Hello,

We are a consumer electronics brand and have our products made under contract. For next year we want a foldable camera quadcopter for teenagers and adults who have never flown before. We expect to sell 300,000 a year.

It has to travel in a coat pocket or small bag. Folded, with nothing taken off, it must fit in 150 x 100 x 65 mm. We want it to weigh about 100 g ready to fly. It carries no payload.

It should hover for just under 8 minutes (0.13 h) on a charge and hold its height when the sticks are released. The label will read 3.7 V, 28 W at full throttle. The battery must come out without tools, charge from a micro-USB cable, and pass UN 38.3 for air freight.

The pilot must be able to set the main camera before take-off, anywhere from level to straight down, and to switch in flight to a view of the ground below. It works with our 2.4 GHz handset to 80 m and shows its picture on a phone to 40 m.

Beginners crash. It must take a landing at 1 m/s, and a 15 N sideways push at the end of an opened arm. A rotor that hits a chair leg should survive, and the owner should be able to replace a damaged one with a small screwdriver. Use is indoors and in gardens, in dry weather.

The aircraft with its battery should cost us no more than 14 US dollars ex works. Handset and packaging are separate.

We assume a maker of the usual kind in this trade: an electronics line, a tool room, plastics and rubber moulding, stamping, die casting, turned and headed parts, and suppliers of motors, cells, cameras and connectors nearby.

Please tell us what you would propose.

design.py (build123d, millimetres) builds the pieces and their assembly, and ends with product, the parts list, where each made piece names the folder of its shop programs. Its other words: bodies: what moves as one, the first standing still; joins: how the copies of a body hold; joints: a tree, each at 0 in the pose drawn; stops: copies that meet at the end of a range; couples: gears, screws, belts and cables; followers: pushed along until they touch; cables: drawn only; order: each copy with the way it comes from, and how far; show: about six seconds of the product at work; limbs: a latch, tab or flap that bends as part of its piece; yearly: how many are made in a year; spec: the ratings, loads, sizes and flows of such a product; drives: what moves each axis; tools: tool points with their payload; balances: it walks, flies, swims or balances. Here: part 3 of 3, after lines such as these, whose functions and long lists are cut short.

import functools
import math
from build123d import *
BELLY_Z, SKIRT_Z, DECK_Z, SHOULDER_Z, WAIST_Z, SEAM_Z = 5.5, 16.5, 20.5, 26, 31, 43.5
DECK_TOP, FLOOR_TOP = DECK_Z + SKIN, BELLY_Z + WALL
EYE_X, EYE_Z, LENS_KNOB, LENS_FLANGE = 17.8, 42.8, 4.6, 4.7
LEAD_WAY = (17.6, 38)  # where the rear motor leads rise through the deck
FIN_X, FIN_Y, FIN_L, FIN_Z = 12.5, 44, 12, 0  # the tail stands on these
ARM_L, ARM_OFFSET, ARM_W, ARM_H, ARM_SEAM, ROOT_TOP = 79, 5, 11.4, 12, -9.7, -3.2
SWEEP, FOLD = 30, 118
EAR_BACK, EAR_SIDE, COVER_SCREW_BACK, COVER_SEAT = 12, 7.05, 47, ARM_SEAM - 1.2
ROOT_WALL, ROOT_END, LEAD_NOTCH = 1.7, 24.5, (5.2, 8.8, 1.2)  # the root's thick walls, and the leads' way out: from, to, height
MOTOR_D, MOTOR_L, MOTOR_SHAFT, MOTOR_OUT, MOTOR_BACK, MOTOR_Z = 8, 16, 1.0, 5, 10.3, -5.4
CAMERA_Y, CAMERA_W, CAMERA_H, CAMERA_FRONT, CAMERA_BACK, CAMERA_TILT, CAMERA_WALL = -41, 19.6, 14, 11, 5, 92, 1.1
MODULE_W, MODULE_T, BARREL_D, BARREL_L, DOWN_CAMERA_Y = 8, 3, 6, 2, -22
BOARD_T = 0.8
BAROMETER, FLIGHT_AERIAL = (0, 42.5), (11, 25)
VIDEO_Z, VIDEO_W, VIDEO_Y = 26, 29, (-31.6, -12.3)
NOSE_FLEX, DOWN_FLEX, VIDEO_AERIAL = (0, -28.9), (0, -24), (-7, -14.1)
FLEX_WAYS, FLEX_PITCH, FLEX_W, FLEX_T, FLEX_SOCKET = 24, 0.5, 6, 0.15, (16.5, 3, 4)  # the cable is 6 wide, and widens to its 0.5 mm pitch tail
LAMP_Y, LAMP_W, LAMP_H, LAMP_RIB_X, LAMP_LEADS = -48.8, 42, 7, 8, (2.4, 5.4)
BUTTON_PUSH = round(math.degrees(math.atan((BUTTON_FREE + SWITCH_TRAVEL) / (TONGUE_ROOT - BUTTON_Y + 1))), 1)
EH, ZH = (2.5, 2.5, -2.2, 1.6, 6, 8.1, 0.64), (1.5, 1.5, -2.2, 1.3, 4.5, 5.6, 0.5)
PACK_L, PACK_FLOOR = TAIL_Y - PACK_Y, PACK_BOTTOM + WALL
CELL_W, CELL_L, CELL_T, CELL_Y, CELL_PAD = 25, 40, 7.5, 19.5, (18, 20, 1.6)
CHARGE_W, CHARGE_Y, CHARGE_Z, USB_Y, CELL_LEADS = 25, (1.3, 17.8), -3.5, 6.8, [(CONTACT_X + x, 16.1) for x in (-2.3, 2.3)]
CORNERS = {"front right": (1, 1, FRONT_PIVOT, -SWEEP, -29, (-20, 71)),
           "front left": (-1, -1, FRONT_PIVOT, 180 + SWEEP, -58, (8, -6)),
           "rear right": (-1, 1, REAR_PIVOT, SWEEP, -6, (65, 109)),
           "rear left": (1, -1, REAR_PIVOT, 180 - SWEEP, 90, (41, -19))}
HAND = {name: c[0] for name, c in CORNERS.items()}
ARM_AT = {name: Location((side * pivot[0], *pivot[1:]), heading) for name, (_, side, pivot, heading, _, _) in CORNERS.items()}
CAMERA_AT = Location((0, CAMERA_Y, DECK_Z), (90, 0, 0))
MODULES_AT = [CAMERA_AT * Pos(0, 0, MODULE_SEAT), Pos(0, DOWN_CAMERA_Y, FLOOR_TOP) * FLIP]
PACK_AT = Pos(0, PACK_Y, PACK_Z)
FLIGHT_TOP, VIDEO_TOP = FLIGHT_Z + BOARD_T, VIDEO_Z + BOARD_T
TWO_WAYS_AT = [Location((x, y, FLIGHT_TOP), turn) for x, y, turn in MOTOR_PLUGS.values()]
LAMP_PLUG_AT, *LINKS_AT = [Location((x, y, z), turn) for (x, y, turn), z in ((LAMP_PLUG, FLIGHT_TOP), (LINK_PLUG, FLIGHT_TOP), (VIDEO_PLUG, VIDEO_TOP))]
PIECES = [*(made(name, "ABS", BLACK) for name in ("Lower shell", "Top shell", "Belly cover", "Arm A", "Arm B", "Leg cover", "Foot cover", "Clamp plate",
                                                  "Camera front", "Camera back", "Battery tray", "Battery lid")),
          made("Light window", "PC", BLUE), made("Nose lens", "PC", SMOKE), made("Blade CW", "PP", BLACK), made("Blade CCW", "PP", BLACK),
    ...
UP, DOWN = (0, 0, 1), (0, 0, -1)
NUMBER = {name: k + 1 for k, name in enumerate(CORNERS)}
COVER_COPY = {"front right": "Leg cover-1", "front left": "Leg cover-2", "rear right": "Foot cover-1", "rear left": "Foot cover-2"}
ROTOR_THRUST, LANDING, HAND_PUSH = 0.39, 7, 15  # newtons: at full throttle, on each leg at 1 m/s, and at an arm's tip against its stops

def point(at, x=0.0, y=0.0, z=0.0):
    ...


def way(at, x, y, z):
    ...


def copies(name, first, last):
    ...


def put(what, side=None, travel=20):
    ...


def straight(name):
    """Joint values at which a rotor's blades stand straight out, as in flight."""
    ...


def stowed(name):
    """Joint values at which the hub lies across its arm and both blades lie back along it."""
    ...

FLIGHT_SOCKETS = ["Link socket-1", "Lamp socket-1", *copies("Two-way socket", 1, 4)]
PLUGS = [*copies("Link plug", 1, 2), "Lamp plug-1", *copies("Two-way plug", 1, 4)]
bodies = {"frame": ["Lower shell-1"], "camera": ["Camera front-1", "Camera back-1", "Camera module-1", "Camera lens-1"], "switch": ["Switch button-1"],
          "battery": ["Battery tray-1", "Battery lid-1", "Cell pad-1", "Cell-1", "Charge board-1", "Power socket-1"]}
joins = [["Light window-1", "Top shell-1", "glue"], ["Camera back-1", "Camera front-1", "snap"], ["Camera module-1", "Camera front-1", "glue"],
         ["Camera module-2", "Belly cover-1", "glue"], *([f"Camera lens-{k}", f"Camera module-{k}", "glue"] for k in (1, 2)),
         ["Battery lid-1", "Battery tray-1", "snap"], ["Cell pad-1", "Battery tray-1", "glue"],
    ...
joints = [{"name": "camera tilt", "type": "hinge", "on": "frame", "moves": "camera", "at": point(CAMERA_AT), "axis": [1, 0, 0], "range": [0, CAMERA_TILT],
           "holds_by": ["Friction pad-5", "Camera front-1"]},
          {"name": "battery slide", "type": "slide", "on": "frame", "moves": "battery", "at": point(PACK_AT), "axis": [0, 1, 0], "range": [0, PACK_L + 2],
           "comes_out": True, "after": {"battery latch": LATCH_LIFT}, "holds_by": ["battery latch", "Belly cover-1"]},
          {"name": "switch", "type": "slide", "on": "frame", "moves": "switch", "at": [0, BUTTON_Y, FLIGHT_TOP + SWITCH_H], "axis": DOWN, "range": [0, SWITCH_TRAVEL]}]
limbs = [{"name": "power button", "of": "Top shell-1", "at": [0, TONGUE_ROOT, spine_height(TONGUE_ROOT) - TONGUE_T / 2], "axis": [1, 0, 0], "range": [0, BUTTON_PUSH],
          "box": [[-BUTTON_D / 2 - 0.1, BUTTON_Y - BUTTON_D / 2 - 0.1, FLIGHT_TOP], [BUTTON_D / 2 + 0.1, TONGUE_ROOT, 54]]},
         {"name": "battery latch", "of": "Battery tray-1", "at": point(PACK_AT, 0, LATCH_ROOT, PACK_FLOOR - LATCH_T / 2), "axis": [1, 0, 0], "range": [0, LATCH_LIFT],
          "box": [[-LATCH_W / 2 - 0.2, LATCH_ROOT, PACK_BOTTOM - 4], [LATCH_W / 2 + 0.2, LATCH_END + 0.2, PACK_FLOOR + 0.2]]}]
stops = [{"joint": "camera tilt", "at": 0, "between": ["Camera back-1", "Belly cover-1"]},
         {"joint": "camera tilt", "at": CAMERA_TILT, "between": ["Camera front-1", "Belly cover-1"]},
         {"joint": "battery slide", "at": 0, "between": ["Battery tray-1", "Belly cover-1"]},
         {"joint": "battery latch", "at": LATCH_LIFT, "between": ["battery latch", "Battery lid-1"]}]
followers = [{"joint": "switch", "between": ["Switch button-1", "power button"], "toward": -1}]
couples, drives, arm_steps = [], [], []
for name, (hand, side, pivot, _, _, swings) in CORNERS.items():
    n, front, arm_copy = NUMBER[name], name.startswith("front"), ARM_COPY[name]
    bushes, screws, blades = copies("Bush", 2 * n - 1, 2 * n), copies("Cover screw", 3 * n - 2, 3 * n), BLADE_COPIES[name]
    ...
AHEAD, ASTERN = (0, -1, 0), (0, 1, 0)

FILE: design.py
# The belly lies in a nest that carries the rear arms. The lower shell comes down over it, open at the top, and leads and flat cables rise through its deck.
# Boards, flat cables and plugs then all go straight down.
order = [*arm_steps,
         {"group": "contact board", "steps": [put("Contact board-1"), put(["Power header-1", "Board header-1"], ASTERN)]},
         {"group": "flight board", "steps": [put("Flight board-1"), put(["Switch body-1", "Switch button-1"], UP), put(FLIGHT_SOCKETS, UP), put("@contact board", DOWN),
                                             put("Barometer pad-1", UP), put("Barometer cap-1", UP)]},
         {"group": "video board", "steps": [put("Video board-1"), put(["Link socket-2", *copies("Flex socket", 1, 2)], UP)]},
         {"group": "top", "steps": [put("Top shell-1"), put("Light window-1", DOWN, 30)]},
         {"group": "lower", "steps": [put("Lower shell-1"), put(copies("Friction pad", 5, 6), DOWN, 10)]},
         {"group": "camera", "steps": [put("Camera front-1"), put(["Camera module-1", "Camera lens-1"], ASTERN), put("Camera back-1", ASTERN, 10)]},
         {"group": "charge board", "steps": [put("Charge board-1"), put("Power socket-1", UP)]},
         {"group": "battery", "steps": [put("Battery tray-1"), put("Cell pad-1", UP), put("Cell-1", UP), put("@charge board", UP), put("Battery lid-1", UP)]},
         put("Belly cover-1"), put(["Camera module-2", "Camera lens-2"], UP), put("@camera", UP), put("@rear right arm", UP), put("@rear left arm", UP),
         put("@lower", UP, 35), put(copies("Shell screw", 7, 10), DOWN, 25),
         put("@video board", UP, 25), put("@flight board", UP, 40), put(copies("Board screw", 1, 6), UP, 25), put("Nose lens-1", UP, 12),
         put("Lamp board-1", UP, 12), put("@front right arm", UP, 15), put("@front left arm", UP, 15), put(PLUGS, UP, 20),
         put("@top", UP, 30), put(copies("Shell screw", 1, 6), DOWN, 42), put("@battery", ASTERN, PACK_L + 2)]


def wire(d, colour, *through):
    return {"d": d, "finish": f"{colour} plastic", "through": [[body, [round(v, 3) for v in at], list(heading)] for body, at, heading in through]}


def pin(at, series, ways, k):
    """Where the k-th lead leaves a plug."""
    return point(at, (k - (ways - 1) / 2) * series[0], -0.3, series[5])


def motor_lead(name, k):
    """From the motor's cap along the channel, out of the notch, round the hinge ring and into its plug. Red or white is plus; the colours tell the motor's hand."""
    hand, side, pivot = CORNERS[name][:3]
    at, s, body = ARM_AT[name], hand * (1 - 2 * k), f"{name} arm"
    on_arm = lambda x, y, z, *heading: (body, point(at, x, hand * y, z), way(at, heading[0], hand * heading[1], heading[2]))
    level, end = ARM_SEAM + LEAD_NOTCH[2] / 2, pin(TWO_WAYS_AT[NUMBER[name] - 1], EH, 2, k)
    route = [on_arm(ARM_L - MOTOR_BACK - MOTOR_L + 0.4, -ARM_OFFSET + 1.4 * s, MOTOR_Z, -1, 0, 0), on_arm(ARM_L - COVER_SCREW_BACK, -ARM_OFFSET + 3 * s, -6.2, -1, 0, 0),
             on_arm(13, -ARM_OFFSET - 0.3 + 0.45 * s, -7.8, -1, 0, 0), on_arm(7.2 + 0.45 * s, -3, level, -0.15, 1, 0),
             on_arm(6.8 + 0.45 * s, 1.1, level, -0.2, 1, 0), on_arm(4.6 + 0.3 * s, 4.6 + 0.3 * s, level + 1, -1, 1, 0.2)]
    if name.startswith("front"):
        route += [("frame", (side * 19.3, pivot[1] + 7, pivot[2] + level + 2.4 + 0.4 * s), (-side, 0.35, 0.2)), ("frame", (side * 13.3, end[1] - 3, end[2] + 3.4), (-side * 0.55, 1, 0))]
    else:
        route += [("frame", (side * 20, LEAD_WAY[1] + 3.6 + 0.3 * s, pivot[2] + level + 3.1), (-side, -0.45, 0.5)), ("frame", (side * LEAD_WAY[0], LEAD_WAY[1] + 0.6 * s, DECK_Z), (-side * 0.1, -0.1, 1)),
                  ("frame", (side * 16.3, end[1], end[2]), UP), ("frame", (side * 13.8, end[1], end[2] + 2.5), (-side, 0, 0))]
    return wire(0.8, (("red", "blue") if hand > 0 else ("white", "black"))[k], *route, ("frame", end, DOWN))


def link_lead(k):
    start, end = pin(LINKS_AT[1], ZH, 4, k), pin(LINKS_AT[0], ZH, 4, k)
    return wire(0.7, ("red", "black", "yellow", "white")[k], ("frame", start, UP), ("frame", (-9.2 + 0.8 * k, -5, 44), ASTERN),
                ("frame", (-9.2 + 0.8 * k, end[1] - 6, 44), ASTERN), ("frame", end, DOWN))


def lamp_lead(k):
    x = LAMP_LEADS[k]
    return wire(0.7, ("black", "red")[k], ("frame", (x, LAMP_Y, EYE_Z), ASTERN), ("frame", (-4.8 + k, -8, EYE_Z - 0.6), ASTERN), ("frame", (-4.8 + k, 12, EYE_Z - 0.6), ASTERN),
                ("frame", pin(LAMP_PLUG_AT, ZH, 2, 1 - k), DOWN))


def flex_cores(k):
    """The k-th conductor of each camera's flat cable."""
    off, tail = ((k - (FLEX_WAYS - 1) / 2) * pitch for pitch in (FLEX_W / FLEX_WAYS, FLEX_PITCH))
    front, back, mouth = VIDEO_Y[0] - 0.7, VIDEO_Y[1] + 0.7, VIDEO_TOP + FLEX_SOCKET[2]
    turn, low, high = VIDEO_Y[0] + 11, DECK_Z + 0.7, VIDEO_Z - 1  # a loop under the video board can pay out 16 mm; the tilt takes 10
    bend, arch = (high - low) / 2, (NOSE_FLEX[1] - front) / 2
    nose = [(turn - bend, low, ASTERN), (turn, low + bend, UP), (turn - bend, high, AHEAD), (front + 1.2, high, AHEAD), (front, high + 1.2, UP), (front, mouth, UP)]
    down = [(DOWN_CAMERA_Y, FLOOR_TOP + MODULE_T + 2, ASTERN), (back - 4, FLOOR_TOP + MODULE_T + 4, (0, 1, 1)), (back, DECK_Z - 1, UP), (back, mouth, UP)]
    return [wire(FLEX_T, "#b8741a", ("camera", point(MODULES_AT[0], off, 2, -MODULE_T), ASTERN), ("camera", point(CAMERA_AT, off, 2.05, -CAMERA_BACK - 0.3), ASTERN),
                 *(("frame", (off, y, z), heading) for y, z, heading in nose), ("frame", (tail, front + arch, mouth + 2.5 + arch), ASTERN),
                 ("frame", (tail, NOSE_FLEX[1], mouth + 2.5), DOWN), ("frame", (tail, NOSE_FLEX[1], VIDEO_TOP + 1), DOWN)),
            wire(FLEX_T, "#b8741a", ("frame", point(MODULES_AT[1], off, 3.5, -MODULE_T), UP), *(("frame", (off, y, z), heading) for y, z, heading in down),
                 ("frame", (off, (back + DOWN_FLEX[1]) / 2, mouth + 7), AHEAD), ("frame", (tail, DOWN_FLEX[1], mouth + 2.5), DOWN), ("frame", (tail, DOWN_FLEX[1], VIDEO_TOP + 1), DOWN))]


# Electrics. The cell gives 3.7 V: 4 A in hover, 7.6 A at full throttle, 9.6 A with all four motors at their limit. Its own protection board cuts it at 10 A, at 2.8 V and when hot.
#   cell -> 20 AWG leads -> charge board -> socket and header, four pins a pole (12 A) -> contact board -> soldered angled header, four pins a pole (12 A) -> flight board
#   each motor, 1.8 A (2.2 A on a full cell): its own CSD17313Q2 (5 A) with a flywheel diode and a 20 milliohm shunt on the flight board, EH plug (3 A), 26 AWG pair round the hinge
#     an INA199 (50 times) reads each shunt at its pads and gives the controller 1 V an ampere; this samples it in every pulse and holds the motor to 2.3 A; one that stays there for 0.3 s is blocked, and all four are cut
#   switched 3.7 V, 0.4 A, through the power button's latch: window lamps, and the three that follow
#     3.0 V, 0.05 A, from the flight board's regulator: controller, radio, inertial sensor, barometer
#     nose lamps, 35 mA: switched on the flight board, ZH plug (1 A), pair to the lamp board
#     video board, 0.3 A, and its serial line: four-way ZH lead (1 A); each camera takes 3.0 V, 1.2 V and the 8-bit video bus by a 24-way flat cable from it
#   stop: the power button or the handset makes the controller pull all four gates low; there is no brake
#   5 V, 0.26 A from the micro-USB socket to the charger, with the battery module taken out
# The motor leads are drawn with the arms open, where their way is longest.
cables = [*(motor_lead(name, k) for name in CORNERS for k in (0, 1)), *(link_lead(k) for k in range(4)),
          *(lamp_lead(k) for k in (0, 1)),
          *(wire(1.5, colour, ("battery", point(PACK_AT, x, CELL_Y, 2.4), AHEAD), ("battery", point(PACK_AT, x, y, CHARGE_Z + BOARD_T), DOWN)) for (x, y), colour in zip(CELL_LEADS, ("red", "black"))),
          *(core for k in range(FLEX_WAYS) for core in flex_cores(k)),
          wire(0.6, "white", ("frame", (*FLIGHT_AERIAL, FLIGHT_TOP), UP), ("frame", (FLIGHT_AERIAL[0] - 4, FLIGHT_AERIAL[1] + 5, 44), (-0.3, 1, 0)), ("frame", (7, 40, 44), ASTERN)),  # aerials
          wire(0.6, "white", ("frame", (*VIDEO_AERIAL, VIDEO_TOP), UP), ("frame", (VIDEO_AERIAL[0], VIDEO_AERIAL[1] - 6, 38), AHEAD), ("frame", (VIDEO_AERIAL[0], -37, 38), AHEAD))]


def for_all(values, part=""):
    return {joint: value for name in CORNERS if name.startswith(part) for joint, value in values(name).items()}


def spun(turns):
    return for_all(lambda name: {f"{name} rotor": -HAND[name] * 360 * turns})


def parked(name):
    return stowed(name) | {f"{name} rotor": stowed(name)[f"{name} rotor"] - HAND[name] * 360 * 6}


product = {
    "name": "Folding camera quadcopter",
    "yearly": 300000,
    "pieces": {name: entry for piece in PIECES for name, entry in piece.items()},
    "bodies": bodies, "joins": joins, "joints": joints, "stops": stops, "limbs": limbs, "followers": followers, "couples": couples, "drives": drives,
    "tools": [{"on": "Camera front-1", "at": point(CAMERA_AT, 0, 0, CAMERA_FRONT), "payload_kg": 0}],
    "balances": True,
    "cables": cables,
    "order": order,
    "show": [{"move": {"power button": BUTTON_PUSH}, "seconds": 0.2},
             {"move": {"power button": 0}, "light": True, "seconds": 0.2},
             {"move": for_all(straight) | spun(1), "seconds": 0.8},
             {"move": spun(3), "seconds": 0.8, "steady": True},
             {"move": spun(5) | {"camera tilt": 90}, "seconds": 1, "steady": True},
             {"move": spun(6) | {"camera tilt": 0}, "seconds": 0.8},
             {"move": for_all(parked), "seconds": 0.8},
             {"move": for_all(lambda name: {f"{name} fold": FOLD}, "rear"), "seconds": 1},
             {"move": for_all(lambda name: {f"{name} fold": FOLD}, "front"), "seconds": 1}],
    "spec": {"grams": 100, "volts": 3.7, "watts": 28, "run_hours": 0.13,
             "loads": [*({"on": f"Hub-{n}", "newtons": ROTOR_THRUST, "way": UP} for n in NUMBER.values()),
                       *({"on": cover, "newtons": LANDING, "way": UP} for cover in COVER_COPY.values()),
                       {"on": "Belly cover-1", "newtons": 2 * LANDING, "way": UP, "at": [FIN_X, FIN_Y + FIN_L - 2.5, FIN_Z]},
                       *({"joint": f"{name} fold", "newtons": HAND_PUSH} for name in CORNERS)]},
}
